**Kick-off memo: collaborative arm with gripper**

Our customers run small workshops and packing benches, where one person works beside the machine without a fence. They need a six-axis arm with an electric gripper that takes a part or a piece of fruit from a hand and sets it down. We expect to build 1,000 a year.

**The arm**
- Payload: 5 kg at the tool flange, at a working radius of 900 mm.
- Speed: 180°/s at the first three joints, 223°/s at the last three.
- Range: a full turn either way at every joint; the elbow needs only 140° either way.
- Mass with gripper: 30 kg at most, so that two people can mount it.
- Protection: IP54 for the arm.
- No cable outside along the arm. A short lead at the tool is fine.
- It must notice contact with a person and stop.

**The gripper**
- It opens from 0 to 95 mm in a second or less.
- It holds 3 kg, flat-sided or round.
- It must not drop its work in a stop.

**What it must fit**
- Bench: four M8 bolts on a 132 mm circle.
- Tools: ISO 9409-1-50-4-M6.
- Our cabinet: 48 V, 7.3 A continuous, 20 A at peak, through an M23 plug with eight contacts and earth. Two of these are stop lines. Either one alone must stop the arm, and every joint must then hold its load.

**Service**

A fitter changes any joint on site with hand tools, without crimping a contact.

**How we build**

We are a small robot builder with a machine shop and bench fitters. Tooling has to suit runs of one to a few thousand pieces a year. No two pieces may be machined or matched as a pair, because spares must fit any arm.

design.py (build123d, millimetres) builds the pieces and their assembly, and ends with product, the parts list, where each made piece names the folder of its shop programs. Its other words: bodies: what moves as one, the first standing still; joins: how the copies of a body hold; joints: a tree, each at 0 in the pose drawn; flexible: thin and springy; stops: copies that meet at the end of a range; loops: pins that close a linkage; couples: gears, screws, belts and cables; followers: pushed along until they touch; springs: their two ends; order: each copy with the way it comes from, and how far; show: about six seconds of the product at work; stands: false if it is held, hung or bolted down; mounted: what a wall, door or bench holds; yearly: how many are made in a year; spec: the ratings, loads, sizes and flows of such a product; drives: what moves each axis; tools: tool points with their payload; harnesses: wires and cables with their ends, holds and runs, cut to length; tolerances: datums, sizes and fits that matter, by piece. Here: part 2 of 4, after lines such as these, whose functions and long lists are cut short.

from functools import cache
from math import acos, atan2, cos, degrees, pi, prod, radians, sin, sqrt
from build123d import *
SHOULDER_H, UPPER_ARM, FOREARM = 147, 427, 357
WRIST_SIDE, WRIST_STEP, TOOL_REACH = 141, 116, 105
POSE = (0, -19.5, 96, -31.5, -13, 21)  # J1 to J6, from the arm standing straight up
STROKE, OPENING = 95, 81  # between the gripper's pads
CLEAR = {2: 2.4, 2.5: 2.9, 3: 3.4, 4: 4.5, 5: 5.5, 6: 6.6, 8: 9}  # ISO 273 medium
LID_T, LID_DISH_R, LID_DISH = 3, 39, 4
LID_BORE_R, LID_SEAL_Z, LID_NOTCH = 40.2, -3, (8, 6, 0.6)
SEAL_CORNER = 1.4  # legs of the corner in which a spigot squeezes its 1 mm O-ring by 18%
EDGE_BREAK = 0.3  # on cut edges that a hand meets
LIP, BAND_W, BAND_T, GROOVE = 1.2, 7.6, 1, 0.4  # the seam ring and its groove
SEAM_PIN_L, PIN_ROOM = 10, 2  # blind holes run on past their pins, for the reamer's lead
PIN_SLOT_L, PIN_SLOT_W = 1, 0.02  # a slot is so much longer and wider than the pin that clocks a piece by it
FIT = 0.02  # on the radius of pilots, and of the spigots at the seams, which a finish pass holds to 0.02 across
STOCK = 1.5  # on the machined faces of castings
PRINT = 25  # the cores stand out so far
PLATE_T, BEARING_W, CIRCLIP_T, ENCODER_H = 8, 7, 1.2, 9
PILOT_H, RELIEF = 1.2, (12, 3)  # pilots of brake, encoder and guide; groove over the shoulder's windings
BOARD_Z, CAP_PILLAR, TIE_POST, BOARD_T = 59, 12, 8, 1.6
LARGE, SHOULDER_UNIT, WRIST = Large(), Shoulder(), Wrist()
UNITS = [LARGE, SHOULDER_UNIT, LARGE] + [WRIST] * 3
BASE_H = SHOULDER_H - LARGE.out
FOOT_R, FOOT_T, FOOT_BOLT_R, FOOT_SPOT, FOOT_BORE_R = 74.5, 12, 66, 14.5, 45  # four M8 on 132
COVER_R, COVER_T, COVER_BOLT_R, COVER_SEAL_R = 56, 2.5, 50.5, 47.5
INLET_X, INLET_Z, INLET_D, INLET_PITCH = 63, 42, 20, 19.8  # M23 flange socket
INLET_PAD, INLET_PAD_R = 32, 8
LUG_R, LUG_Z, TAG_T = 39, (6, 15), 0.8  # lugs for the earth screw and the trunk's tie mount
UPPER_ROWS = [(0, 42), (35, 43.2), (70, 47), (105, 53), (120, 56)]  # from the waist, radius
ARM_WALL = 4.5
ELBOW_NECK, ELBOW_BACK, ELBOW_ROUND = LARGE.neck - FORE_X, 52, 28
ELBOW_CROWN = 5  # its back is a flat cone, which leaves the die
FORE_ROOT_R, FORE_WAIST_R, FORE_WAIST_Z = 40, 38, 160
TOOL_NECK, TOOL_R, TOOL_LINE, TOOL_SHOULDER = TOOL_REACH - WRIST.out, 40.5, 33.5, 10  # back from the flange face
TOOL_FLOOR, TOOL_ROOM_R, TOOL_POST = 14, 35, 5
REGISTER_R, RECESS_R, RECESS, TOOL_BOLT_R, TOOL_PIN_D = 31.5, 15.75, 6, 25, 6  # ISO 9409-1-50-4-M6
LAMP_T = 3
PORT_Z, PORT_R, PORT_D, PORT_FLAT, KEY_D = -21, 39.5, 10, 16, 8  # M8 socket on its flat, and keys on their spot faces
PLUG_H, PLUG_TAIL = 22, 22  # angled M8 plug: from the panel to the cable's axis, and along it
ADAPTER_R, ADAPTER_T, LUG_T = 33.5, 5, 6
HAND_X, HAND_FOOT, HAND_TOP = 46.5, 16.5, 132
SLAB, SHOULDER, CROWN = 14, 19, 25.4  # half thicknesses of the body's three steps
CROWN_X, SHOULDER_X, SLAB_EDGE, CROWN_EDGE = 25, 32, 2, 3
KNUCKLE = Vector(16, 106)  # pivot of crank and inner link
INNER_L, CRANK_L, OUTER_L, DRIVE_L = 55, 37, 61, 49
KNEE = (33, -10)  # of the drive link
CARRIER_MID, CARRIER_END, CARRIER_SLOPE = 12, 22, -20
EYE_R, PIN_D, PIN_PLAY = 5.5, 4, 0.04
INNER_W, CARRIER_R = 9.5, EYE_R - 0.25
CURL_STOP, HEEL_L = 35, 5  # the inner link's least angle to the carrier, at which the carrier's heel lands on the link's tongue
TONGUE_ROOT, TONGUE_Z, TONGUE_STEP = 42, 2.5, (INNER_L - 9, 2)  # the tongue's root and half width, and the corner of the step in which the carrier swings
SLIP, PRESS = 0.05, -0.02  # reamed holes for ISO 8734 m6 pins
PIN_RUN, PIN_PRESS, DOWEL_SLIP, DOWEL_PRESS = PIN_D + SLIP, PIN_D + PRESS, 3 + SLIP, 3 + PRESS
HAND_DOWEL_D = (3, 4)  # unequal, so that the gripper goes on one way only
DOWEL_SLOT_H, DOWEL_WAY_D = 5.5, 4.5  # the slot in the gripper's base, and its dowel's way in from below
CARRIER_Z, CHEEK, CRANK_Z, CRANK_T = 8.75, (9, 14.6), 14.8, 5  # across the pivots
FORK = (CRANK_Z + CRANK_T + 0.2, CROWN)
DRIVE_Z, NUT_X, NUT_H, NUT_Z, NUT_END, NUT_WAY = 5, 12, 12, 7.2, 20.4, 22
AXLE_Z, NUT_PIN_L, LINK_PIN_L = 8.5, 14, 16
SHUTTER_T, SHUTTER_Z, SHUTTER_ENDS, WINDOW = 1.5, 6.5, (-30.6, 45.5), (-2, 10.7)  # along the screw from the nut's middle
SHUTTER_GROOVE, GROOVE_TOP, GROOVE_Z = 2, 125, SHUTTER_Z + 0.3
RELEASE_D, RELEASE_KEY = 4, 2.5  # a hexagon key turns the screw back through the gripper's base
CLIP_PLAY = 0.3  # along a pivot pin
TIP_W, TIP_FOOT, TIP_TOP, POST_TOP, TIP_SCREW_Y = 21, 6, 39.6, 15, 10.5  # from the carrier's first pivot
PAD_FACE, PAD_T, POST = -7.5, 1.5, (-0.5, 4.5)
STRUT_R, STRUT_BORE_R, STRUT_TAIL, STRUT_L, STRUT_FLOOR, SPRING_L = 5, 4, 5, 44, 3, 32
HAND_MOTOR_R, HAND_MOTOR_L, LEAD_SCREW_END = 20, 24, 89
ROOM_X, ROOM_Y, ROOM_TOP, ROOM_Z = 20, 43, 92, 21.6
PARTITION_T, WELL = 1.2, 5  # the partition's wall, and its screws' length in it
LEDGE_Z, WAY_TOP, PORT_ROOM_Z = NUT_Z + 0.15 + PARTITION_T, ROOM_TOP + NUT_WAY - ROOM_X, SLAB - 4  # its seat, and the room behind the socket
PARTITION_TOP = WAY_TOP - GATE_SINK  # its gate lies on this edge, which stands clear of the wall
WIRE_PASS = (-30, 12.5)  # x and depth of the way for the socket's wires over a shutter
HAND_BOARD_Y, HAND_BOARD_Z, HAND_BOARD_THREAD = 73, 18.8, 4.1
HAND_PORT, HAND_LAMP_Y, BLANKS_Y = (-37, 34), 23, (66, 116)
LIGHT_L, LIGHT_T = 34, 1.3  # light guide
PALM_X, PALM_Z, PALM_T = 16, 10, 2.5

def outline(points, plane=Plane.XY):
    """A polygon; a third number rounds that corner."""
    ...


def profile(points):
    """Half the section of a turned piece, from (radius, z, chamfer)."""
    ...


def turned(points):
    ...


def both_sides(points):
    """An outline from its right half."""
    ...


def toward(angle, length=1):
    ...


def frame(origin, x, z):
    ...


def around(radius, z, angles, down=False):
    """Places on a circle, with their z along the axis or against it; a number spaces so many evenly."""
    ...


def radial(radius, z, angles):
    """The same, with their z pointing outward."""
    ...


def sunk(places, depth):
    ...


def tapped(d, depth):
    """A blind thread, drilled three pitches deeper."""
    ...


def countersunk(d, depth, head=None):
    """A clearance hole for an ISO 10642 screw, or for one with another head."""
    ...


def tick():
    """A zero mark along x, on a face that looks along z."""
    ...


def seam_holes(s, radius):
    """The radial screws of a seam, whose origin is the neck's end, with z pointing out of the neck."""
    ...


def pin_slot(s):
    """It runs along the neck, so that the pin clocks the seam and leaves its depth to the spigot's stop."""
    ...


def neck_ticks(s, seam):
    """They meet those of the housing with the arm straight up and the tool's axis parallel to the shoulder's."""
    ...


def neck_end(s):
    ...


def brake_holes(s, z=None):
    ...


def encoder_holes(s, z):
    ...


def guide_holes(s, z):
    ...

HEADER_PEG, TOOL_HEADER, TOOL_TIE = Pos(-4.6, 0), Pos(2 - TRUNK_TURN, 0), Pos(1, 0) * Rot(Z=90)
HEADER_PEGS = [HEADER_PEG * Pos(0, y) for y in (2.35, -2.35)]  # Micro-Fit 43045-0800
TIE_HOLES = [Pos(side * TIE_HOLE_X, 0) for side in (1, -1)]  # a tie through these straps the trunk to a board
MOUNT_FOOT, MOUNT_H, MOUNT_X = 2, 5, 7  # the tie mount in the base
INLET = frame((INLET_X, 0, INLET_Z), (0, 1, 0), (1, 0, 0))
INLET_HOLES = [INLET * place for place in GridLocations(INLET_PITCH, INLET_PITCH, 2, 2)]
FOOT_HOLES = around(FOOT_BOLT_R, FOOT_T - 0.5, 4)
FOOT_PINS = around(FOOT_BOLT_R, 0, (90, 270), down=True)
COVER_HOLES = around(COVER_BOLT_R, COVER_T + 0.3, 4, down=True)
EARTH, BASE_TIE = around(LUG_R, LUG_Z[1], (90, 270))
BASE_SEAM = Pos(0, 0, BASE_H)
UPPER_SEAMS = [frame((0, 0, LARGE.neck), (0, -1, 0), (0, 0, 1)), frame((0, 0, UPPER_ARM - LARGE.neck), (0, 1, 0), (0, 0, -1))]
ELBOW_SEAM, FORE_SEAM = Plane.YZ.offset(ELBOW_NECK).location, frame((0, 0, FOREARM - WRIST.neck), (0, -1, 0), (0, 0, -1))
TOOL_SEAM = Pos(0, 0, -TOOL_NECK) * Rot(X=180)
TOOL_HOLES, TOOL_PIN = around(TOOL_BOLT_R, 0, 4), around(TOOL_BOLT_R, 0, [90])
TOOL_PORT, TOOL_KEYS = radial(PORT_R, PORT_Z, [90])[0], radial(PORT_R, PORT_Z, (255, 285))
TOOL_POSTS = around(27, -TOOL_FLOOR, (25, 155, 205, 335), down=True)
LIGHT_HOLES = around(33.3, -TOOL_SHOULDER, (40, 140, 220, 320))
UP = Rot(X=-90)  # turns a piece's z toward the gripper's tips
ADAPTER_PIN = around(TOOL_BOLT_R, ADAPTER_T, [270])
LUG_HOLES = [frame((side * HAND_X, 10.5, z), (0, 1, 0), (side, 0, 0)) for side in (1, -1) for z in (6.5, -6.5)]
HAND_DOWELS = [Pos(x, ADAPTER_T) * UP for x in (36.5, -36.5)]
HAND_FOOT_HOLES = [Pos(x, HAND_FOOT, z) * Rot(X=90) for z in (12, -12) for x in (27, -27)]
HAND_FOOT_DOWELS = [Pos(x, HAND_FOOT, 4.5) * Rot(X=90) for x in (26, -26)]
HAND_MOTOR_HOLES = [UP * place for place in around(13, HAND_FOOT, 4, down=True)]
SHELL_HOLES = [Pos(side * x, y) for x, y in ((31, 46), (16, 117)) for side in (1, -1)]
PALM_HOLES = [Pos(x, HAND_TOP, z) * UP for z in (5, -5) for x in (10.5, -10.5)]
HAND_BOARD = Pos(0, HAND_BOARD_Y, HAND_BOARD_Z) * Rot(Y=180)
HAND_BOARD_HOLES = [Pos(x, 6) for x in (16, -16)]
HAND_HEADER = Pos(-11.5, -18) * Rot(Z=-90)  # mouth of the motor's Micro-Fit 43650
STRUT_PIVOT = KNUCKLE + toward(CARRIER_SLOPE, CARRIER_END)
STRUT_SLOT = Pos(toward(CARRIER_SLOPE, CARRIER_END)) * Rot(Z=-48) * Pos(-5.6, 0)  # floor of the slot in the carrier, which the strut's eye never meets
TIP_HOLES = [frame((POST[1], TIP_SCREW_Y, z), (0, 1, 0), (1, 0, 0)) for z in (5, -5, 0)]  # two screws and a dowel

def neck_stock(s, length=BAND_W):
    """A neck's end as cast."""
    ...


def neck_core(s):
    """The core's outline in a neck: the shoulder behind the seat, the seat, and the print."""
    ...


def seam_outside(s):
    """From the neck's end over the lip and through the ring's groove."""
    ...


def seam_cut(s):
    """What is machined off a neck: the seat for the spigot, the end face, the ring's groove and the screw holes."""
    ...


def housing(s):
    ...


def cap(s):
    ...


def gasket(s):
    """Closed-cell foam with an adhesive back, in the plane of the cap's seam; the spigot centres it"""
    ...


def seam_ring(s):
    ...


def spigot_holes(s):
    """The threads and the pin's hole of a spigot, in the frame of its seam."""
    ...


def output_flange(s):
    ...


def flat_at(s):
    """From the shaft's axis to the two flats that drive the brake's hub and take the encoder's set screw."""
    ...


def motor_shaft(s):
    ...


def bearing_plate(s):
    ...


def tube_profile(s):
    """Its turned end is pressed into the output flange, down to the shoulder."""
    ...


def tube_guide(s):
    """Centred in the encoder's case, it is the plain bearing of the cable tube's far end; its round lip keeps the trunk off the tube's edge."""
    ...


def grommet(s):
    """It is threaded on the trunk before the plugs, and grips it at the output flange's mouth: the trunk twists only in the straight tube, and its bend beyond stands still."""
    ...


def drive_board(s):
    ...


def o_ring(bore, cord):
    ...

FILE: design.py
def circlip(s):
    with BuildPart() as part:
        with BuildSketch():
            with Locations((0, 0.5)):
                Circle(s.groove_r + 2.2)
            with Locations((0, -s.groove_r)):
                Rectangle(12, 9)
            Circle(s.groove_r + 4.1, mode=Mode.INTERSECT)
            Circle(s.groove_r - 0.25, mode=Mode.SUBTRACT)  # free bore; it grips the groove's floor
            with Locations((0, -s.groove_r)):
                Rectangle(4, 12, mode=Mode.SUBTRACT)
            with Locations([(x, -sqrt((s.groove_r + 2.1) ** 2 - x * x)) for x in (4, -4)]):
                Circle(1, mode=Mode.SUBTRACT)
        extrude(amount=CIRCLIP_T)
    return part.part


def brake_body(s):
    """Mounting plate, spacers, armature and coil."""
    with BuildPart() as part:
        for bore, low, high in ((s.stem_r + 4.2, s.plate_top, s.disc_z), (s.stem_r + 3, s.disc_z + 2.5, s.disc_z + 4.8), (s.stem_r + 3, s.disc_z + 5, s.brake_top)):
            revolve(profile([(bore, low), (s.brake_r, low), (s.brake_r, high), (bore, high)]), Axis.Z)
        for z, r in ((s.plate_top, s.bearing_r + 1.5), (s.brake_top, s.stem_r + 6)):  # centred on the bearing plate, it centres the encoder
            with Locations((0, 0, z)):
                Cylinder(r + FIT, 2 * PILOT_H + 0.4, mode=Mode.SUBTRACT)
        with Locations(brake_holes(s, s.disc_z + 3)):
            Cylinder(s.screw, 8)
        with Locations(brake_holes(s, s.brake_top)):
            CounterBoreHole(CLEAR[s.screw] / 2, s.screw, s.screw + 0.5)
        with Locations(encoder_holes(s, s.brake_top)):
            Hole(1.25, 6)
    return part.part


def brake_disc(s):
    """As it runs, with the brake lifted."""
    r, hub = s.brake_r - 2 * s.screw - 1.3, s.stem_r + 2.5
    with BuildPart() as part:
        revolve(profile([(0, s.disc_z), (hub, s.disc_z), (hub, s.disc_z + 0.2), (r, s.disc_z + 0.2), (r, s.disc_z + 2.3), (hub, s.disc_z + 2.3), (hub, s.disc_z + 7), (0, s.disc_z + 7)]), Axis.Z)
        with BuildSketch(Plane.XY.offset(s.disc_z)):
            Circle(s.stem_r - 0.5)
            Rectangle(2 * flat_at(s), 40, mode=Mode.INTERSECT)
        extrude(amount=7, mode=Mode.SUBTRACT)
    return part.part


def encoder_case(s):
    bore, pilot, low = s.stem_r + 3.2, s.stem_r + 6, s.brake_top - PILOT_H
    with BuildPart() as part:
        revolve(profile([(bore, low), (pilot, low, 0.3), (pilot, s.brake_top), (s.encoder_r, s.brake_top, 0.5), (s.encoder_r, s.encoder_top, 0.3), (bore, s.encoder_top)]), Axis.Z)
        with Locations((0, 0, s.brake_top + 6.2)):  # room for the code disc
            Cylinder(s.encoder_r - 6, 2.2, mode=Mode.SUBTRACT)
        with Locations(encoder_holes(s, s.encoder_top)):
            CounterBoreHole(CLEAR[2.5] / 2, 2.4, 4)
        with Locations(guide_holes(s, s.encoder_top)):
            Hole(1.25, 5.5)
        with Locations(set_screw_place(s)):  # for the set screw's key
            Cylinder(1.8, s.encoder_r, align=(Align.CENTER, Align.CENTER, Align.MIN), mode=Mode.SUBTRACT)
    return part.part


def set_screw_place(s):
    """Its tip bears on one of the shaft's flats."""
    return radial(flat_at(s) + 3.98, s.brake_top + 2.6, [180])[0]


def encoder_hub(s):
    bore, collar, disc, z = s.stem_r - 0.5, s.stem_r + 2.75, s.encoder_r - 6.5, s.brake_top + 5.7
    with BuildPart() as part:
        revolve(profile([(bore, s.brake_top, 0.3), (collar, s.brake_top), (collar, z), (disc, z), (disc, z + 1), (collar, z + 1), (collar, s.shaft_end), (bore, s.shaft_end)]), Axis.Z)
        with Locations(set_screw_place(s)):
            Hole(1.5, 5)
    return part.part


# ================================================================ base, arms and tool end
def base_skin():
    r = LARGE.ring_r
    with BuildPart() as skin:
        revolve(outline([(0, -STOCK), (FOOT_R, -STOCK), (FOOT_R, FOOT_T, 3), (r, FOOT_T, 12), (r, BASE_H - BAND_W), (0, BASE_H - BAND_W)], Plane.XZ), Axis.Z)
        add(BASE_SEAM * neck_stock(LARGE))
        with BuildSketch(Plane(INLET).offset(STOCK)):  # pad of the socket
            RectangleRounded(INLET_PAD, INLET_PAD, INLET_PAD_R)
        extrude(amount=-12)
    return skin.part


def base_core():
    r = LARGE.ring_r - 5.5
    with BuildPart() as core:
        revolve(outline([(0, -PRINT), (FOOT_BORE_R, -PRINT), (FOOT_BORE_R, FOOT_T + 1, 2), (r, FOOT_T + 1, 4), (r, BASE_H - LARGE.spigot - 8),
                         *[(x, BASE_H + z) for x, z in neck_core(LARGE)]], Plane.XZ), Axis.Z)
        for lug in (EARTH, BASE_TIE):
            with BuildSketch(Plane(lug).offset(STOCK)):
                SlotCenterPoint((10, 0), (0, 0), 12)
            extrude(amount=LUG_Z[0] - LUG_Z[1] - STOCK, mode=Mode.SUBTRACT)
    return core.part


def make_base():
    with BuildPart() as part:
        add(base_skin())
        split(bisect_by=Plane.XY, keep=Keep.TOP)
        add(base_core(), mode=Mode.SUBTRACT)
        add(BASE_SEAM * seam_cut(LARGE), mode=Mode.SUBTRACT)
        with Locations(neck_ticks(LARGE, BASE_SEAM)):
            add(tick(), mode=Mode.SUBTRACT)
        Cylinder(COVER_R + 0.3, 2 * (COVER_T + 0.3), mode=Mode.SUBTRACT)
        Cylinder(COVER_SEAL_R, 2 * (COVER_T + 0.3 + 1.2), mode=Mode.SUBTRACT)
        for lug, d in ((EARTH, 4), (BASE_TIE, 3)):
            with Locations(lug):
                Cylinder(FOOT_SPOT / 2, 5, align=(Align.CENTER, Align.CENTER, Align.MIN), mode=Mode.SUBTRACT)
                Hole(d / 2, 10)
        with Locations(INLET):
            Box(34, 34, 5, align=(Align.CENTER, Align.CENTER, Align.MIN), mode=Mode.SUBTRACT)
            CounterBoreHole(INLET_D / 2, INLET_D / 2 + 1.4, 0.8, 14)
        sole, pad = part.faces().sort_by(Axis.Z)[0], part.faces().filter_by(Plane.YZ).sort_by(Axis.X)[-1]
        chamfer(sole.edges() + pad.outer_wire().edges(), EDGE_BREAK)
        with Locations(INLET_HOLES + COVER_HOLES):
            add(tapped(3, 6.5), mode=Mode.SUBTRACT)
        with Locations(FOOT_HOLES):
            Hole(CLEAR[8] / 2, FOOT_T + 1)
            Cylinder(FOOT_SPOT / 2, 20, align=(Align.CENTER, Align.CENTER, Align.MIN), mode=Mode.SUBTRACT)
        with Locations(FOOT_PINS):
            Hole(4, 8)
    return part.part


def make_base_cover():
    with BuildPart() as part:
        with BuildSketch():
            Circle(COVER_R)
        extrude(amount=-COVER_T)
        with Locations(around(COVER_BOLT_R, 0, 4)):
            add(countersunk(3, COVER_T), mode=Mode.SUBTRACT)
    return part.part


def spigot_stock(s):
    """A tube's end as cast, in the frame of its seam."""
    return turned([(0, 0), (s.ring_r, 0), (s.ring_r, -STOCK), (s.seat_r + STOCK, -STOCK), (s.seat_r + STOCK, -s.spigot - STOCK), (0, -s.spigot - STOCK)])


def spigot_profile(s):
    return [(s.seat_r - 14, 0.3 - s.spigot), (s.seat_r - FIT, 0.3 - s.spigot, SEAL_CORNER - FIT - 0.3), (s.seat_r - FIT, 0),
            (s.ring_r - EDGE_BREAK, 0), (s.ring_r + 2, EDGE_BREAK + 2)]


@cache
def spigot_cut(s):
    with BuildPart() as cut:
        revolve(profile([*spigot_profile(s), (s.ring_r + 2, -18), (s.seat_r - 14, -18)]), Axis.Z)
        add(spigot_holes(s))
    return cut.part


def waist(inset):
    return [(r - inset, UPPER_ARM / 2 + z) for z, r in [(-z, r) for z, r in UPPER_ROWS[:0:-1]] + UPPER_ROWS]


def upper_arm_skin():
    low, high, r = LARGE.neck, UPPER_ARM - LARGE.neck, LARGE.ring_r
    with BuildPart() as skin:
        with BuildSketch(Plane.XZ):
            with BuildLine():
                Spline((r, low), *waist(0), (r, high))
                Polyline((r, high), (0, high), (0, low), (r, low))
            make_face()
        revolve(axis=Axis.Z)
        with Locations(UPPER_SEAMS):
            add(spigot_stock(LARGE))
    return skin.part


def upper_arm_core():
    low, high, r = LARGE.neck, UPPER_ARM - LARGE.neck, LARGE.seat_r - LARGE.seam_screw - 1.5
    with BuildPart() as core:
        with BuildSketch(Plane.XZ):
            with BuildLine():
                wall = Spline(waist(ARM_WALL))
                Polyline(wall @ 1, (r, high - 4), (r, high + PRINT + LARGE.spigot), (0, high + PRINT + LARGE.spigot), (0, low - PRINT - LARGE.spigot), (r, low - PRINT - LARGE.spigot), (r, low + 4), wall @ 0)
            make_face()
        revolve(axis=Axis.Z)
    return core.part


def make_upper_arm():
    with BuildPart() as part:
        add(upper_arm_skin())
        add(upper_arm_core(), mode=Mode.SUBTRACT)
        with Locations(UPPER_SEAMS):
            add(spigot_cut(LARGE), mode=Mode.SUBTRACT)
    return part.part


def forearm_body(inset, neck, end):
    """The elbow's barrel with the tube on it; neck and end close their profiles."""
    r, back, top = LARGE.ring_r - inset, inset - ELBOW_NECK - ELBOW_BACK, FOREARM - WRIST.neck - 3 * inset
    with BuildPart() as body:
        revolve(outline([(0, back), (r, back + ELBOW_CROWN, ELBOW_ROUND - inset), *neck], Plane((ELBOW_NECK, 0, 0), (0, 0, -1), (0, -1, 0))), Axis.X)
        with BuildSketch(Plane.XZ):
            with BuildLine():
                tube = ThreePointArc((FORE_ROOT_R - inset, 20), (FORE_WAIST_R - inset, FORE_WAIST_Z), (WRIST.ring_r - inset, top))
                Polyline(tube @ 1, *end, (0, 20), tube @ 0)
            make_face()
        revolve(axis=Axis.Z)
    return body.part


def forearm_skin():
    with BuildPart() as skin:
        add(forearm_body(0, [(LARGE.ring_r, -BAND_W), (0, -BAND_W)], [(0, FOREARM - WRIST.neck)]))
        fillet(skin.edges().filter_by(GeomType.BSPLINE), 4)
        add(ELBOW_SEAM * neck_stock(LARGE))
        add(FORE_SEAM * spigot_stock(WRIST))
    return skin.part


def forearm_core():
    r, end = WRIST.seat_r - SEAM_PIN_L - PIN_ROOM, FOREARM - WRIST.neck
    return forearm_body(ARM_WALL, [(LARGE.ring_r - ARM_WALL, -LARGE.spigot - 8), *neck_core(LARGE)], [(r, end - 3), (r, end + WRIST.spigot + PRINT), (0, end + WRIST.spigot + PRINT)])


def make_forearm():
    with BuildPart() as part:
        add(forearm_skin())
        add(forearm_core(), mode=Mode.SUBTRACT)
        add(ELBOW_SEAM * seam_cut(LARGE), mode=Mode.SUBTRACT)
        add(FORE_SEAM * spigot_cut(WRIST), mode=Mode.SUBTRACT)
        with Locations(neck_ticks(LARGE, ELBOW_SEAM)):
            add(tick(), mode=Mode.SUBTRACT)
    return part.part


def tool_profile():
    s = WRIST
    return [(0, -TOOL_FLOOR), (TOOL_ROOM_R, -TOOL_FLOOR), (TOOL_ROOM_R, s.spigot - TOOL_NECK), (s.seat_r, s.spigot - TOOL_NECK), (s.seat_r, -TOOL_NECK, 0.5),
            *[(r, -TOOL_NECK - z, *edge) for r, z, *edge in seam_outside(s)], (s.ring_r, LIP + BAND_W - TOOL_NECK), (s.ring_r, -TOOL_LINE, 0.4), (TOOL_R, -TOOL_LINE),
            (TOOL_R, -TOOL_SHOULDER, 0.6), (REGISTER_R, -TOOL_SHOULDER), (REGISTER_R, 0, 0.8), (RECESS_R, 0, 0.5), (RECESS_R, -RECESS), (0, -RECESS)]


def make_tool_flange():
    with BuildPart() as part:
        revolve(profile(tool_profile()), Axis.Z)
        with Locations([TOOL_SEAM * place for place in seam_holes(WRIST, WRIST.ring_r - GROOVE + 0.01)]):
            add(countersunk(WRIST.seam_d, 5, WRIST.seam_head), mode=Mode.SUBTRACT)
        add(TOOL_SEAM * pin_slot(WRIST), mode=Mode.SUBTRACT)
        with Locations(neck_ticks(WRIST, TOOL_SEAM)):
            add(tick(), mode=Mode.SUBTRACT)
        with Locations(TOOL_HOLES):
            add(tapped(6, 8.5), mode=Mode.SUBTRACT)
        with Locations(TOOL_PIN):
            Hole(TOOL_PIN_D / 2, RECESS)
        with Locations(TOOL_POSTS):
            add(tapped(2.5, 7), mode=Mode.SUBTRACT)
        with Locations(LIGHT_HOLES):
            Hole(1.25, 6)
        for places, d in (([TOOL_PORT], PORT_D), (TOOL_KEYS, KEY_D)):
            with Locations(places):
                Hole(d / 2, 7)
                Cylinder(7, 3, align=(Align.CENTER, Align.CENTER, Align.MIN), mode=Mode.SUBTRACT)
        with Locations(TOOL_PORT):
            Box(PORT_FLAT, TOOL_R, 3, align=(Align.CENTER, Align.CENTER, Align.MIN), mode=Mode.SUBTRACT)
    return part.part


def make_lamp_ring():
    return turned([(REGISTER_R + 0.1, 0), (TOOL_R - 0.8, 0), (TOOL_R - 0.9, LAMP_T, 2), (REGISTER_R + 0.15, LAMP_T)])


def make_tool_board():
    with BuildPart() as part:
        with BuildSketch():
            Circle(TOOL_ROOM_R - 1)
            Rectangle(80, 48, mode=Mode.INTERSECT)
            with Locations([(place.position.X, place.position.Y) for place in TOOL_POSTS]):
                Circle(1.35, mode=Mode.SUBTRACT)
            with Locations([TOOL_HEADER * peg for peg in HEADER_PEGS] + [TOOL_TIE * hole for hole in TIE_HOLES]):
                Circle(1.5, mode=Mode.SUBTRACT)
        extrude(amount=BOARD_T)
    return part.part


# ================================================================ gripper
def make_adapter():
    """In the flange's frame."""
    with BuildPart() as part:
        with BuildSketch() as plate:
            Circle(ADAPTER_R)
            Rectangle(2 * HAND_X, 2 * SLAB)
            fillet(plate.vertices().filter_by_position(Axis.X, -ADAPTER_R, ADAPTER_R), 6)
            chamfer([v for v in plate.vertices() if abs(v.X) > HAND_X - 1], SLAB_EDGE)
        extrude(amount=HAND_FOOT - 0.3)
        with Locations((0, 0, ADAPTER_T)):
            Box(2 * (HAND_X - LUG_T), 80, 20, align=(Align.CENTER, Align.CENTER, Align.MIN), mode=Mode.SUBTRACT)
        revolve(profile([(0, 0), (RECESS_R - FIT, 0), (RECESS_R - FIT, -3.5, 0.8), (0, -3.5)]), Axis.Z)
        with Locations(sunk(TOOL_HOLES, -ADAPTER_T)):
            add(countersunk(6, ADAPTER_T), mode=Mode.SUBTRACT)
        with Locations([Rot(X=90) * place for place in LUG_HOLES]):
            add(countersunk(4, LUG_T), mode=Mode.SUBTRACT)
        for place, d in zip(HAND_DOWELS, HAND_DOWEL_D):
            with Locations(Rot(X=90) * place):
                Hole((d + PRESS) / 2)
        with Locations(ADAPTER_PIN):  # ISO 9409-1 pin
            Hole((TOOL_PIN_D + PRESS) / 2)
    return part.part


def make_gripper_base():
    """In the flange's frame; it carries the motor."""
    end = HAND_X - LUG_T - 0.05
    half = [(end, SLAB), (SHOULDER_X, SLAB, 3.2), (SHOULDER_X, SHOULDER, 1), (CROWN_X, SHOULDER, 3.2), (CROWN_X, CROWN - CROWN_EDGE), (CROWN_X - CROWN_EDGE, CROWN)]
    with BuildPart() as part:
        extrude(outline(both_sides([(p[0], -p[1], *p[2:]) for p in reversed(half)] + half), Plane.XY.offset(ADAPTER_T)), HAND_FOOT - ADAPTER_T, dir=(0, 0, 1))
        with Locations((0, 0, HAND_FOOT)):  # motor's pilot, and the way for the release key
            CounterBoreHole(RELEASE_D / 2, 8, 2)
        with Locations([Rot(X=90) * place for place in sunk(HAND_FOOT_HOLES + HAND_MOTOR_HOLES, ADAPTER_T - HAND_FOOT)]):
            CounterBoreHole(CLEAR[3] / 2, 3, 4.5)
        with Locations([Rot(X=90) * place for place in sunk(LUG_HOLES, LUG_T)]):
            add(tapped(4, 7.5), mode=Mode.SUBTRACT)
        for place, d in zip(HAND_DOWELS, HAND_DOWEL_D):
            with Locations(Rot(X=90) * place):
                Hole((d + SLIP) / 2)
        # One dowel lines the screw up with the nut's guide; the other stands in a slot, and only clocks the base
        locating, clocking = (Rot(X=90) * place for place in HAND_FOOT_DOWELS)
        with Locations(locating):
            Hole(1.5)
        with BuildSketch(Plane(clocking)):
            SlotOverall(3 + PIN_SLOT_L, 3 + PIN_SLOT_W)
        extrude(amount=DOWEL_SLOT_H, mode=Mode.SUBTRACT)
        with Locations(sunk([clocking], -DOWEL_SLOT_H)):
            Cylinder(DOWEL_WAY_D / 2, HAND_FOOT, align=(Align.CENTER, Align.CENTER, Align.MIN), mode=Mode.SUBTRACT)
    return part.part


SLAB_OUTLINE = both_sides([(HAND_X, HAND_FOOT), (HAND_X, 39, 8), (29.5, 57, 10), (29.5, 84, 8), (44.5, 98.5, 5), (20, HAND_TOP, 10)])
CROWN_OUTLINE = both_sides([(CROWN_X, HAND_FOOT), (CROWN_X, 92, 8), (0, 109.5, 10)])

def gripper_half(front):
    """The parting face lies on z = 0."""
    def rim():
        return [e for e in part.faces().sort_by(Axis.Z)[-1].edges() if e.center().Y > HAND_FOOT + 0.1]

    with BuildPart() as part:
        extrude(outline(SLAB_OUTLINE), SLAB)
        chamfer(rim(), SLAB_EDGE)
        extrude(outline(both_sides([(SHOULDER_X, HAND_FOOT), (SHOULDER_X, 27, 6), (CROWN_X, 35, 7), (CROWN_X, 45)])), SHOULDER)
        extrude(outline(CROWN_OUTLINE), CROWN)
        chamfer(rim(), CROWN_EDGE)
        # rooms for the links and struts, the nut, the socket's wires, the motor and the shutters
        extrude(outline(both_sides([(NUT_WAY, 48), (60, 69), (60, 135), (24, 135), (29, ROOM_TOP, 4)])), DRIVE_Z + 0.3, mode=Mode.SUBTRACT)
        extrude(outline(both_sides([(NUT_WAY, 30), (NUT_WAY, WAY_TOP, 3.5)])), LEDGE_Z if front else NUT_Z + 0.05, mode=Mode.SUBTRACT)
        extrude(outline(both_sides([(43.5, 27.5, 5), (43.5, 40.5, 6.4)])), PORT_ROOM_Z, mode=Mode.SUBTRACT)
        extrude(outline(both_sides([(NUT_WAY, 0), (NUT_WAY, ROOM_Y, 3.5)])), ROOM_Z, mode=Mode.SUBTRACT)
        with BuildSketch():
            with GridLocations(2 * NUT_WAY - SHUTTER_GROOVE, 0, 2, 1):
                SlotCenterPoint((0, ROOM_TOP), (0, GROOVE_TOP), SHUTTER_GROOVE)
        extrude(amount=GROOVE_Z, mode=Mode.SUBTRACT)
        with Locations([(side * KNUCKLE.X, KNUCKLE.Y) for side in (1, -1)]):
            Hole(PIN_D / 2)
        with Locations([(side * STRUT_PIVOT.X, STRUT_PIVOT.Y) for side in (1, -1)]):
            Hole(PIN_D / 2, AXLE_Z)
        with Locations(HAND_FOOT_HOLES[:2] + PALM_HOLES[:2]):
            add(tapped(3, 6.5), mode=Mode.SUBTRACT)
        if front:
            # the board's room, and the wires' way to it
            extrude(outline(both_sides([(ROOM_X, 30), (ROOM_X, ROOM_TOP, 3.5)])), ROOM_Z, mode=Mode.SUBTRACT)
            extrude(outline([(WIRE_PASS[0], 27.5, 3.5), (0, 27.5), (0, 40.5), (WIRE_PASS[0], 40.5, 3.5)]), WIRE_PASS[1], mode=Mode.SUBTRACT)
            for side in (1, -1):  # the board's lugs
                y = HAND_BOARD_Y + HAND_BOARD_HOLES[0].position.Y
                lug = [(21, y - 9), (20, y - 9), (20, y - 3.5, 3.5), (13, y - 3.5, 3), (13, y + 3.5, 3), (20, y + 3.5, 3.5), (20, y + 9), (21, y + 9)]
                extrude(outline([(side * p[0], *p[1:]) for p in lug], Plane.XY.offset(HAND_BOARD_Z)), ROOM_Z - HAND_BOARD_Z, dir=(0, 0, 1))
            with Locations([HAND_BOARD * place for place in HAND_BOARD_HOLES]):
                add(tapped(2, HAND_BOARD_THREAD), mode=Mode.SUBTRACT)
            with Locations(HAND_FOOT_DOWELS):
                Hole(DOWEL_PRESS / 2, 5 + PIN_ROOM)
            with Locations(sunk(SHELL_HOLES, -SLAB)):
                CounterBoreHole(CLEAR[3] / 2, 3, 3.3)
            for place, d in ((HAND_PORT, PORT_D), ((0, HAND_LAMP_Y), 3), *[((0, y), 5) for y in BLANKS_Y]):
                with Locations(place):
                    Hole(d / 2)
        else:
            with Locations([place * Rot(X=180) for place in SHELL_HOLES]):
                add(tapped(3, 6.5), mode=Mode.SUBTRACT)
    return part.part


def make_palm():
    with BuildPart() as part:
        with BuildSketch():
            RectangleRounded(2 * PALM_X, 2 * PALM_Z, 2)
        extrude(amount=PALM_T)
        with Locations((0, 0, PALM_T + 8.8)):  # hollow that centres round work
            Cylinder(10, 30, rotation=(90, 0, 0), mode=Mode.SUBTRACT)
        with Locations([(place.position.X, place.position.Z, PALM_T) for place in PALM_HOLES]):
            add(countersunk(3, PALM_T), mode=Mode.SUBTRACT)
    return part.part


def make_drive_nut():
    """z runs along the screw; its back slides in the body, and its ends on the shutters, which take the side force of a finger that touches first"""
    with BuildPart() as part:
        with BuildSketch():
            RectangleRounded(2 * NUT_END, 2 * NUT_Z, 0.5)
            with Locations((NUT_X + 4, 0), (-NUT_X - 4, 0)):
                RectangleRounded(21, 2 * DRIVE_Z + 0.3, 2.2, mode=Mode.SUBTRACT)
        extrude(amount=NUT_H / 2, both=True)
        with Locations((NUT_END, 0, -NUT_H / 2), (-NUT_END, 0, -NUT_H / 2)):  # steps for the shutters' ribs
            Box(2 * SHUTTER_T + 0.4, 3 * NUT_Z, 2 * SHUTTER_T, mode=Mode.SUBTRACT)
        Hole(3)
        with Locations([Pos(x, 0) * UP for x in (NUT_X, -NUT_X)]):
            Hole(PIN_PRESS / 2)
    return part.part


def make_shutter():
    """It rides on an end of the nut, and shuts the slot in the body's flank round the drive link. x runs along the screw and z toward it"""
    (low, high), foot, pad, fork = SHUTTER_ENDS, -NUT_H / 2, NUT_Z - 0.1, DRIVE_Z + 0.15
    half = [(low, -SHUTTER_Z, 1), (foot - 2, -SHUTTER_Z), (foot, -pad), (WINDOW[1] + 1, -pad), (WINDOW[1] + 3, -SHUTTER_Z), (high, -SHUTTER_Z, 1)]
    with BuildPart() as part:
        extrude(outline(half + [(p[0], -p[1], *p[2:]) for p in reversed(half)]), SHUTTER_T)
        with Locations((sum(WINDOW) / 2, 0)):
            Box(WINDOW[1] - WINDOW[0], 2 * fork, 3 * SHUTTER_T, mode=Mode.SUBTRACT)
        with BuildSketch(Plane.XY.offset(SHUTTER_T)):
            with Locations((foot + SHUTTER_T - 0.05, 0)):  # a rib under the nut, with two tongues in its fork
                Rectangle(1.2, 2 * pad - 1, align=(Align.MAX, Align.CENTER))
                with GridLocations(0, 2 * fork - 1.3, 1, 2):
                    Rectangle(2, 1.2, align=(Align.MIN, Align.CENTER))
            with Locations([(NUT_H / 2 + 0.05, side * (pad + fork) / 2) for side in (1, -1)]):  # and two lugs over it
                Rectangle(1.2, 1.5, align=(Align.MIN, Align.CENTER))
        extrude(amount=SHUTTER_T, taper=1)
    return part.part


def make_partition():
    """It lies on a ledge of the front half, and shuts the board's room off from screw and links; the board's screws pass through its bosses"""
    low, seat = LEDGE_Z - PARTITION_T, HAND_BOARD_Z - BOARD_T - WELL
    screws = [Pos(place.position.X, HAND_BOARD_Y + place.position.Y) for place in HAND_BOARD_HOLES]
    with BuildPart() as part:
        extrude(outline(both_sides([(NUT_WAY - 0.1, HAND_FOOT + HAND_MOTOR_L + 0.2), (NUT_WAY - 0.1, PARTITION_TOP, 3.5)]), Plane.XY.offset(low)), PARTITION_T)
        with Locations(screws):
            add(turned([(0, LEDGE_Z), (3.3, LEDGE_Z), (3.2, seat + 0.6), (2.4, seat + 1.4), (2.3, seat + WELL), (0, seat + WELL)]))
            add(turned([(0, low), (2.2, low), (2.1, seat), (1.2, seat), (1.15, seat + WELL), (0, seat + WELL)]), mode=Mode.SUBTRACT)
    return part.part


def link_sketch(length, width):
    """A bar with an eye at each end."""
    with BuildSketch() as sketch:
        Rectangle(length, width, align=(Align.MIN, Align.CENTER))
        with Locations((0, 0), (length, 0)):
            Circle(EYE_R)
        fillet([v for v in sketch.vertices() if abs(v.Y) > 1], 6)
        with Locations((0, 0), (length, 0)):
            Circle(PIN_D / 2, mode=Mode.SUBTRACT)
    return sketch.sketch


def make_crank():
    with BuildPart() as part:
        extrude(link_sketch(CRANK_L, 7), CRANK_T)
    return part.part


def make_drive_link():
    with BuildPart() as part:
        with BuildSketch() as side:
            for end in (Vector(0, 0), Vector(DRIVE_L, 0)):
                SlotCenterPoint((end + KNEE) / 2, end, 8)
            fillet(side.vertices().sort_by_distance((KNEE[0], KNEE[1] + 4.4))[0], 6)
        extrude(amount=DRIVE_Z, both=True)
        with Locations((DRIVE_L, 0)):  # hub between the outer link's cheeks
            Cylinder(4, 2 * CARRIER_Z)
            Hole(PIN_D / 2)
        Hole(PIN_RUN / 2)
    return part.part


def make_outer_link():
    """Two cheeks and a web; the strut passes between the cheeks."""
    with BuildPart() as part:
        extrude(link_sketch(OUTER_L, 7), CHEEK[1], both=True)
        for start, end in ((-20, 7), (24, 90)):
            extrude(outline([(start, -CHEEK[0], 3.2), (end, -CHEEK[0], 3.2), (end, CHEEK[0], 3.2), (start, CHEEK[0], 3.2)], Plane.XZ), 10, both=True, mode=Mode.SUBTRACT)
        with Locations((0, -1)):
            Box(OUTER_L, 10, 2 * CHEEK[0], align=(Align.MIN, Align.MIN, Align.CENTER), mode=Mode.SUBTRACT)
    return part.part


def make_inner_link():
    """A cranked fork: wide over the cranks, narrow at the carrier. A tongue between its cheeks stops the carrier's curl"""
    half = [(35, CHEEK[1] + 0.2, 3.2), (27, CHEEK[1] + 0.2, 4), (19, FORK[0], 4), (-10, FORK[0]), (-10, FORK[1]), (21, FORK[1], 4), (34, CHEEK[1] + 4, 4), (38, CHEEK[1] + 4, 3), (44, CHEEK[1], 4),
            (INNER_L + 10, CHEEK[1]), (INNER_L + 10, CHEEK[0]), (TONGUE_ROOT, CHEEK[0], 3.2), (TONGUE_ROOT, TONGUE_Z, 3.2), (INNER_L - CARRIER_R, TONGUE_Z)]
    with BuildPart() as part:
        extrude(link_sketch(INNER_L, INNER_W), FORK[1], both=True)
        extrude(outline(half + [(p[0], -p[1], *p[2:]) for p in reversed(half)], Plane.XZ), 10, both=True, mode=Mode.INTERSECT)
        with Locations(TONGUE_STEP):
            Box(INNER_W, INNER_W, CHEEK[0], align=(Align.MIN, Align.MAX, Align.CENTER), mode=Mode.SUBTRACT)
    return part.part


def make_tip_carrier():
    """Its origin is the inner link's pivot."""
    end, root = toward(CARRIER_SLOPE, CARRIER_END), toward(CURL_STOP, -CARRIER_R)
    heel = root + toward(CURL_STOP + 90, HEEL_L)
    with BuildPart() as part:
        with BuildSketch() as side:
            SlotCenterPoint(end / 2, end, 2 * CARRIER_R)
            with Locations((POST[0], 0)):
                Rectangle(POST[1] - POST[0], POST_TOP, align=Align.MIN)
            fillet(side.vertices().sort_by_distance((POST[1], 4))[0], 3.2)
            # ledge under the fingertip; its heel stays behind the pad's face
            add(outline([(POST[0], 0), (POST[0], TIP_FOOT), (-CARRIER_R, TIP_FOOT), (heel.X, heel.Y, 1), (root.X, root.Y)]))
            with Locations((0, 0), toward(CARRIER_SLOPE, CARRIER_MID)):
                Circle(PIN_D / 2, mode=Mode.SUBTRACT)
            with Locations(end):
                Circle(PIN_PRESS / 2, mode=Mode.SUBTRACT)
        extrude(amount=CARRIER_Z, both=True)
        with Locations(STRUT_SLOT):
            Box(20, 40, 8.2, align=(Align.MIN, Align.CENTER, Align.CENTER), mode=Mode.SUBTRACT)
        with Locations(TIP_HOLES[:2]):
            CounterBoreHole(1.6, 3, 1, 6)
        with Locations(TIP_HOLES[2]):
            Hole(DOWEL_SLIP / 2, 6)
    return part.part


def tip_face(x):
    return outline([(TIP_FOOT, -TIP_W / 2), (TIP_TOP, -TIP_W / 2, 4), (TIP_TOP, TIP_W / 2, 4), (TIP_FOOT, TIP_W / 2)], Plane.YZ.offset(x))


def make_fingertip():
    """In the carrier's frame."""
    face = PAD_FACE + PAD_T
    with BuildPart() as part:
        extrude(outline([(face, TIP_FOOT), (POST[0] - 1, TIP_FOOT), (POST[0], TIP_FOOT + 1), (POST[0], POST_TOP + 0.2), (POST[1], POST_TOP + 0.2), (POST[1], 27), (POST[0], 32),
                         (POST[0], TIP_TOP), (face, TIP_TOP)]), TIP_W / 2, both=True)
        extrude(tip_face(0), 10, both=True, mode=Mode.INTERSECT)
        with Locations(TIP_HOLES[:2]):
            Hole(1.5)
        with Locations(TIP_HOLES[2]):
            Hole(DOWEL_PRESS / 2)
    return part.part


def make_pad():
    with BuildPart() as part:
        extrude(tip_face(PAD_FACE), PAD_T, dir=(1, 0, 0))
    return part.part


BARREL_PROFILE = [(STRUT_BORE_R, -STRUT_TAIL, 0.3), (STRUT_R, -STRUT_TAIL, 0.3), (STRUT_R, STRUT_L, 0.8), (2.05, STRUT_L), (2.05, STRUT_L - STRUT_FLOOR), (STRUT_BORE_R, STRUT_L - STRUT_FLOOR)]
EYE_PROFILE = [(0, STRUT_L), (4, STRUT_L), (4, INNER_L + 4, 1), (0, INNER_L + 4)]


def make_strut_barrel():
    with BuildPart() as part:
        revolve(profile(BARREL_PROFILE), Axis.Z)
        with Locations(Rot(Y=90)):
            Hole(PIN_D / 2)
    return part.part


def make_strut_eye():
    with BuildPart() as part:
        revolve(profile(EYE_PROFILE), Axis.Z)
        with Locations(Pos(0, 0, INNER_L) * Rot(Y=90)):
            Hole(PIN_RUN / 2)
        with Locations(Pos(0, 0, STRUT_L) * Rot(X=180)):
            add(tapped(3, 5.8), mode=Mode.SUBTRACT)
    return part.part


def make_strut_rod():
    """A shoulder screw; its head bears on the spring."""
    head = STRUT_L - STRUT_FLOOR - SPRING_L
    with BuildPart() as part:
        revolve(profile([(0, head - 3), (3.5, head - 3, 0.3), (3.5, head), (2, head), (2, STRUT_L), (1.5, STRUT_L), (1.5, STRUT_L + 5, 0.3), (0, STRUT_L + 5)]), Axis.Z)
        with BuildSketch(Plane.XY.offset(head - 3)):
            RegularPolygon(1, 6, major_radius=False)
        extrude(amount=2, mode=Mode.SUBTRACT)
    return part.part


def make_strut_spring():
    return turned([(2.6, 0), (3.5, 0), (3.5, SPRING_L), (2.6, SPRING_L)])


def pin_profile(half, stock=0):
    """A pivot pin through a stack of twice half, with a low head and a groove for a DIN 6799 clip."""
    r, groove = (PIN_D - PIN_PLAY) / 2 + stock, -half - CLIP_PLAY
    return [(0, groove - 1.7), (r, groove - 1.7, 0.3 + stock), (r, groove - 0.65), (1.6, groove - 0.65), (1.6, groove), (r, groove), (r, half), (3.5, half), (3.5, half + 0.6), (2, half + 1.4), (0, half + 1.4)]


def axle_profile(half, stock=0):
    """A plain pin that the body's halves shut in."""
    r = (PIN_D - PIN_PLAY) / 2 + stock
    return [(0, -half), (r, -half, 0.3 + stock), (r, half, 0.3 + stock), (0, half)]


def make_gripper_board():
    with BuildPart() as part:
        with BuildSketch():
            RectangleRounded(39, 36, 3.5)
            with Locations(HAND_BOARD_HOLES):
                Circle(1.1, mode=Mode.SUBTRACT)
            with Locations(HAND_HEADER * HEADER_PEG):
                Circle(1.5, mode=Mode.SUBTRACT)
        extrude(amount=BOARD_T)
    return part.part


def make_light_guide():
    """From the lamp on the board to the window in the front half; a facet at each end turns the light"""
    near, far = -1.5, LIGHT_L - LIGHT_T / 2
    with BuildPart() as part:
        extrude(outline([(near, 0), (near, -0.2), (near + LIGHT_T - 0.2, -LIGHT_T), (far + LIGHT_T - 0.2, -LIGHT_T), (far + LIGHT_T - 0.2, 0.2 - LIGHT_T), (far, 0)], Plane.YZ), 2, both=True)
        revolve(profile([(0, 0), (1.45, 0), (1.38, CROWN - ROOM_Z), (0, CROWN - ROOM_Z)]), Axis.Z)
    return part.part


def make_gripper_motor():
    """Flat brushless motor; its boss is the nut's lower stop."""
    top, boss = HAND_FOOT + HAND_MOTOR_L, finger(STROKE)["nut"].Y - NUT_H / 2
    with BuildPart() as part:
        revolve(profile([(0, HAND_FOOT - 1.5), (7.98, HAND_FOOT - 1.5, 0.4), (7.98, HAND_FOOT), (HAND_MOTOR_R, HAND_FOOT, 0.5), (HAND_MOTOR_R, top, 0.5), (6, top), (6, boss), (3.05, boss),
                         (3.05, top - 4), (10.05, top - 4), (10.05, HAND_FOOT + 4), (0, HAND_FOOT + 4)]), Axis.Z)
        Hole(RELEASE_D / 2)
        with Locations([Rot(X=90) * place for place in HAND_MOTOR_HOLES]):
            Hole(1.5, 6.5)
    return part.part


def make_gripper_rotor():
    low, top = HAND_FOOT + 4.05, HAND_FOOT + HAND_MOTOR_L - 4.05
    with BuildPart() as part:
        revolve(profile([(0, low), (10, low), (10, top), (3, top), (3, LEAD_SCREW_END, 0.6), (0, LEAD_SCREW_END)]), Axis.Z)
        with BuildSketch(Plane.XY.offset(low)):
            RegularPolygon(RELEASE_KEY / 2, 6, major_radius=False)
        extrude(amount=3, mode=Mode.SUBTRACT)
    return part.part


# ================================================================ standard parts and fittings
@cache
def screw(standard, d, length):
    """ISO 4762 cap, ISO 7380 button, ISO 10642 or DIN 965 countersunk, or ISO 4026 set screw."""
    r = d / 2
    head_r = {2: 1.9, 2.5: 2.25, 3: 2.75, 4: 3.5, 5: 4.25, 6: 5}[d]
    head, key = {4762: ([(r, 0), (head_r, 0), (head_r, d, d / 10), (0, d)], {2: 1.5, 2.5: 2, 3: 2.5, 4: 3, 5: 4, 6: 5}[d]),
                 7380: ([(r, 0), (0.95 * d, 0), (0.95 * d, 0.1 * d), (0.8 * d, 0.33 * d), (0.42 * d, 0.55 * d), (0, 0.55 * d)], 2),
                 10642: ([(r, -0.62 * d), (1.12 * d, 0), (0, 0)], {4: 2.5, 6: 4}.get(d, 2)),
                 965: ([(r, r - LARGE.seam_head / 2), (LARGE.seam_head / 2, 0), (0, 0)], 2.5),
                 4026: ([(r, 0), (0, 0)], 1.5)}[standard]
    with BuildPart() as part:
        revolve(profile([(0, -length), (r, -length, 0.12 * d), *head]), Axis.Z)
        with BuildSketch(Plane.XY.offset(head[-1][1])):
            RegularPolygon(key / 2, 6, major_radius=False)
        extrude(amount=-0.6 * key, mode=Mode.SUBTRACT)
    return part.part


@cache
def standoff(d, length):
    with BuildPart() as part:
        with BuildSketch():
            RegularPolygon((d + 2.5) / 2, 6, major_radius=False, rotation=30)
        extrude(amount=length)
        Cylinder(d / 2, 6, align=(Align.CENTER, Align.CENTER, Align.MAX))
        with Locations((0, 0, length)):
            Hole(d / 2, min(7, length - 0.8))
    return part.part


def make_nut():
    with BuildPart() as part:
        with BuildSketch():
            RegularPolygon(2.75, 6, major_radius=False, rotation=30)
            Circle(1.5, mode=Mode.SUBTRACT)
        extrude(amount=2.4)
    return part.part


def make_tie_mount():
    """A foot for its screw, and a bridge that the tie passes under."""
    with BuildPart() as part:
        extrude(outline([(-4, 0), (MOUNT_X + 3.5, 0), (MOUNT_X + 3.5, MOUNT_H, 1), (MOUNT_X - 3.5, MOUNT_H, 1), (MOUNT_X - 3.5, MOUNT_FOOT), (-4, MOUNT_FOOT)], Plane.XZ), 3.5, both=True)
        with Locations((MOUNT_X, 0, MOUNT_H / 2)):
            Box(4, 8, 2, mode=Mode.SUBTRACT)
        Hole(1.6)
    return part.part


def make_e_clip():
    with BuildPart() as part:
        with BuildSketch():
            Circle(3.5)
            Circle(1.6, mode=Mode.SUBTRACT)
            Rectangle(4, 2.7, align=(Align.MIN, Align.CENTER), mode=Mode.SUBTRACT)
        extrude(amount=0.6)
    return part.part


def make_inlet():
    """M23 flange socket, 8 + 1 contacts; the ninth is the earth, which mates first."""
    with BuildPart() as part:
        with BuildSketch():
            RectangleRounded(26, 26, 3)
            with GridLocations(INLET_PITCH, INLET_PITCH, 2, 2):
                Circle(1.6, mode=Mode.SUBTRACT)
        extrude(amount=3)
        revolve(profile([(0, -11), (9.9, -11, 0.5), (9.9, 3), (10.5, 3), (10.5, 12), (11, 12), (11, 22, 0.6), (9, 22), (9, 9), (0, 9)]), Axis.Z)
        with Locations(around(5, 13, 8)):
            Cylinder(0.5, 9)
        with Locations((0, 0, 14)):
            Cylinder(1, 11)
    return part.part


def make_m8_socket():
    """It is screwed in until its key points the plug's way, and locked there by its nut."""
    with BuildPart() as part:
        revolve(profile([(0, 2.5), (PORT_D / 2, 2.5, 0.3), (PORT_D / 2, -5, 0.4), (0, -5)]), Axis.Z)
        with Locations((0, 0, 2.5)):
            Hole(4, 6)
    return part.part


def make_socket_nut():
    with BuildPart() as part:
        with BuildSketch():
            RegularPolygon(6, 6, major_radius=False, rotation=30)
            Circle(PORT_D / 2, mode=Mode.SUBTRACT)
        extrude(amount=2.2)
    return part.part


def make_plug_ring():
    return turned([(3, -2.5), (4, -2.5, 0.4), (4, 2.5), (4.6, 2.5, 0.4), (4.6, 9, 0.4), (3, 9)])


def make_plug_body():
    with BuildPart() as part:
        revolve(outline([(0, -2.5), (3, -2.5), (3, 9), (4.6, 9), (5, PLUG_H + 5, 1.5), (0, PLUG_H + 5)], Plane.XZ), Axis.Z)
        revolve(outline([(0, 0), (0, 4.3), (PLUG_TAIL - 8, 4.3), (PLUG_TAIL, 3), (PLUG_TAIL, 0)], Plane.XY.offset(PLUG_H)), Axis((0, 0, PLUG_H), (1, 0, 0)))
    return part.part


def make_key():
    return turned([(0, -7), (KEY_D / 2, -7, 0.4), (KEY_D / 2, 0), (6, 0), (6, 1.5, 0.6), (4, 1.5), (4, 2.4, 0.4), (0, 2.4)])


def make_blanking_plug():
    return turned([(0, -3), (2.7, -3, 0.5), (2.7, 0), (3.6, 0), (3.6, 1.4, 0.7), (0, 1.4)])


def dowel_pin(d, length):
    return turned([(0, 0), (d / 2, 0, d / 10), (d / 2, length, d / 10), (0, length)])


def seam_pin(s):
    """It has a thread to draw it out by."""
    with BuildPart() as part:
        add(dowel_pin(s.pin_d, SEAM_PIN_L))
        with Locations((0, 0, SEAM_PIN_L)):
            Hole(s.pin_d / 4, 4)
    return part.part


# ================================================================ the pieces by name
def make_large_housing():
    return housing(LARGE)


def make_shoulder_housing():
    return housing(SHOULDER_UNIT)


def make_wrist_housing():
    return housing(WRIST)


def make_large_cap():
    return cap(LARGE)


def make_wrist_cap():
    return cap(WRIST)


def make_lid_o_ring():
    """Stretched by 1%, as it sits in its groove."""
    return o_ring(LID_DISH_R + LID_BORE_R - 1.5, 1.5)


def make_large_gasket():
    return gasket(LARGE)


def make_wrist_gasket():
    return gasket(WRIST)


def make_large_seam_ring():
    return seam_ring(LARGE)


def make_wrist_seam_ring():
    return seam_ring(WRIST)


def make_large_output_flange():
    return output_flange(LARGE)


def make_wrist_output_flange():
    return output_flange(WRIST)


def make_large_motor_shaft():
    return motor_shaft(LARGE)


def make_shoulder_motor_shaft():
    return motor_shaft(SHOULDER_UNIT)


def make_wrist_motor_shaft():
    return motor_shaft(WRIST)


def make_large_bearing_plate():
    return bearing_plate(LARGE)


def make_shoulder_bearing_plate():
    return bearing_plate(SHOULDER_UNIT)


def make_wrist_bearing_plate():
    return bearing_plate(WRIST)


def make_large_cable_tube():
    return turned(tube_profile(LARGE))


def make_wrist_cable_tube():
    return turned(tube_profile(WRIST))


def make_large_tube_guide():
    return tube_guide(LARGE)


def make_wrist_tube_guide():
    return tube_guide(WRIST)


def make_large_grommet():
    return grommet(LARGE)


def make_wrist_grommet():
    return grommet(WRIST)


def make_large_drive_board():
    return drive_board(LARGE)


def make_wrist_drive_board():
    return drive_board(WRIST)


def make_gripper_front():
    return gripper_half(front=True)


def make_gripper_back():
    return gripper_half(front=False)


def make_knuckle_pin():
    return turned(pin_profile(FORK[1]))


def make_crank_pin():
    return turned(pin_profile(CRANK_Z + CRANK_T))


def make_carrier_pin():
    return turned(pin_profile(CHEEK[1]))


def make_axle():
    return turned(axle_profile(AXLE_Z - 0.2))


# ================================================================ where each copy stands, and in which order it goes in
COPIES, BODIES = {}, {"base": []}  # piece: its places; body: its copies
JOINS, JOINTS, LOOPS, COUPLES, DRIVES, STOPS, SPRINGS, FOLLOWERS = [], [], [], [], [], [], [], []


def point(place, *xyz):
    return [round(v, 4) for v in (place * Pos(*xyz)).position]


def way(place, x=0, y=0, z=1):
    return [round(v, 6) for v in ((place * Pos(x, y, z)).position - place.position).normalized()]


def stand(piece, body, *places):
    """Notes copies of a piece on a body, and gives their names."""
    known = COPIES.setdefault(piece, [])
    names = [f"{piece}-{len(known) + k + 1}" for k in range(len(places))]
    known += places
    BODIES.setdefault(body, []).extend(names)
    return names


def step(names, side, travel):
    return {"put": names, "from": side, "travel": travel}


def each(piece, body, places, travel=20):
    """A step for each copy that comes in along its own axis."""
    return [step(stand(piece, body, place), way(place), travel) for place in places]


def unit_copy(k, piece):
    name = UNITS[k].piece(piece)
    return f"{name}-{sum(s.piece(piece) == name for s in UNITS[:k + 1])}"


def hinge(name, on, moves, place, limits=None):
    JOINTS.append({"name": name, "type": "hinge", "on": on, "moves": moves, "at": point(place), "axis": way(place), **({"range": limits} if limits else {})})


BASE = Rot(Z=90)  # its socket looks to the rear
UPPER = Rot(Z=POSE[0]) * Pos(LARGE.neck + LARGE.out, 0, SHOULDER_H) * Rot(X=POSE[1])
FORE = UPPER * Pos(-LARGE.out - ELBOW_NECK, 0, UPPER_ARM) * Rot(X=POSE[2])
WRIST_1 = FORE * Pos(WRIST_STEP, 0, FOREARM) * Rot(X=POSE[3])
WRIST_2 = WRIST_1 * Pos(0, 0, WRIST_STEP) * Rot(Z=POSE[4]) * Rot(X=90)
TOOL = WRIST_2 * Pos(0, 0, TOOL_REACH) * Rot(Z=POSE[5])
HAND = TOOL * frame((0, 0, 0), (-1, 0, 0), (0, 1, 0))
TOOL_BOARD = TOOL * Rot(X=180) * Pos(0, 0, TOOL_FLOOR + TOOL_POST)
HOUSINGS = [Rot(Z=POSE[0]) * Pos(0, 0, SHOULDER_H), UPPER * frame((0, 0, 0), (0, 0, 1), (1, 0, 0)), UPPER * frame((0, 0, UPPER_ARM), (0, 0, -1), (1, 0, 0)),
            FORE * frame((0, 0, FOREARM), (0, 0, -1), (-1, 0, 0)), WRIST_1 * frame((0, 0, 0), (-1, 0, 0), (0, 0, -1)), WRIST_2 * frame((0, 0, 0), (0, -1, 0), (0, 0, -1))]
NECKS = [place * neck_end(s) for place, s in zip(HOUSINGS, UNITS)]
OUTPUT_SEAMS = [BASE * BASE_SEAM, NECKS[0], FORE * ELBOW_SEAM, NECKS[4], NECKS[5], TOOL * TOOL_SEAM]
LINKS = ["base", "shoulder", "upper arm", "forearm", "wrist 1", "wrist 2", "hand"]
HOUSED_IN = [LINKS[k] for k in (1, 2, 2, 3, 4, 5)]
OUTPUT_IN = [LINKS[k] for k in (0, 1, 3, 4, 5, 6)]
SENSE = (1, 1, 1, -1, -1, -1)  # of each unit's z against its joint's angle
# Through their reducers, at 70%, the motors give 101 and 287 N m (large), 168 and 469 N m (shoulder), 35 and 105 N m (wrist).
# The reducers set the ratings of the large and wrist joints; at the shoulder the drive's current limit sets them.
RATINGS = {LARGE: {"rated": 87, "peak": 200, "speed": 180}, SHOULDER_UNIT: {"rated": 160, "peak": 250, "speed": 180}, WRIST: {"rated": 24, "peak": 54, "speed": 223}}
TIES = {}  # the tie posts on each drive board


def seal_seam(s, body, seam):
    """The O-ring is greased into the corner of a neck's seat before the spigot goes in."""
    return step(stand(s.piece("seam O-ring"), body, seam * Pos(0, 0, 0.5 - s.spigot)), way(seam), 15)


def fit_posts(on, body, places):
    """Tie posts stand along the places' z; their screws go through the board into nuts."""
    posts = each("Tie post", body, places)
    TIES[on] = [post["put"][0] for post in posts]
    return posts + each("Tie post screw", body, sunk(places, -TIE_POST)) + each("Tie post nut", body, [place * Rot(X=180) for place in sunk(places, BOARD_T)])


def fit_grommet(k):
    """It follows the trunk's plugs into the output flange's mouth."""
    s = UNITS[k]
    rubber = stand(s.piece("grommet"), OUTPUT_IN[k], HOUSINGS[k] * Pos(0, 0, s.end_z))
    JOINS.append(rubber + [unit_copy(k, "output flange"), "press"])
    return step(rubber, way(HOUSINGS[k], z=-1), 15 if k else BASE_H)
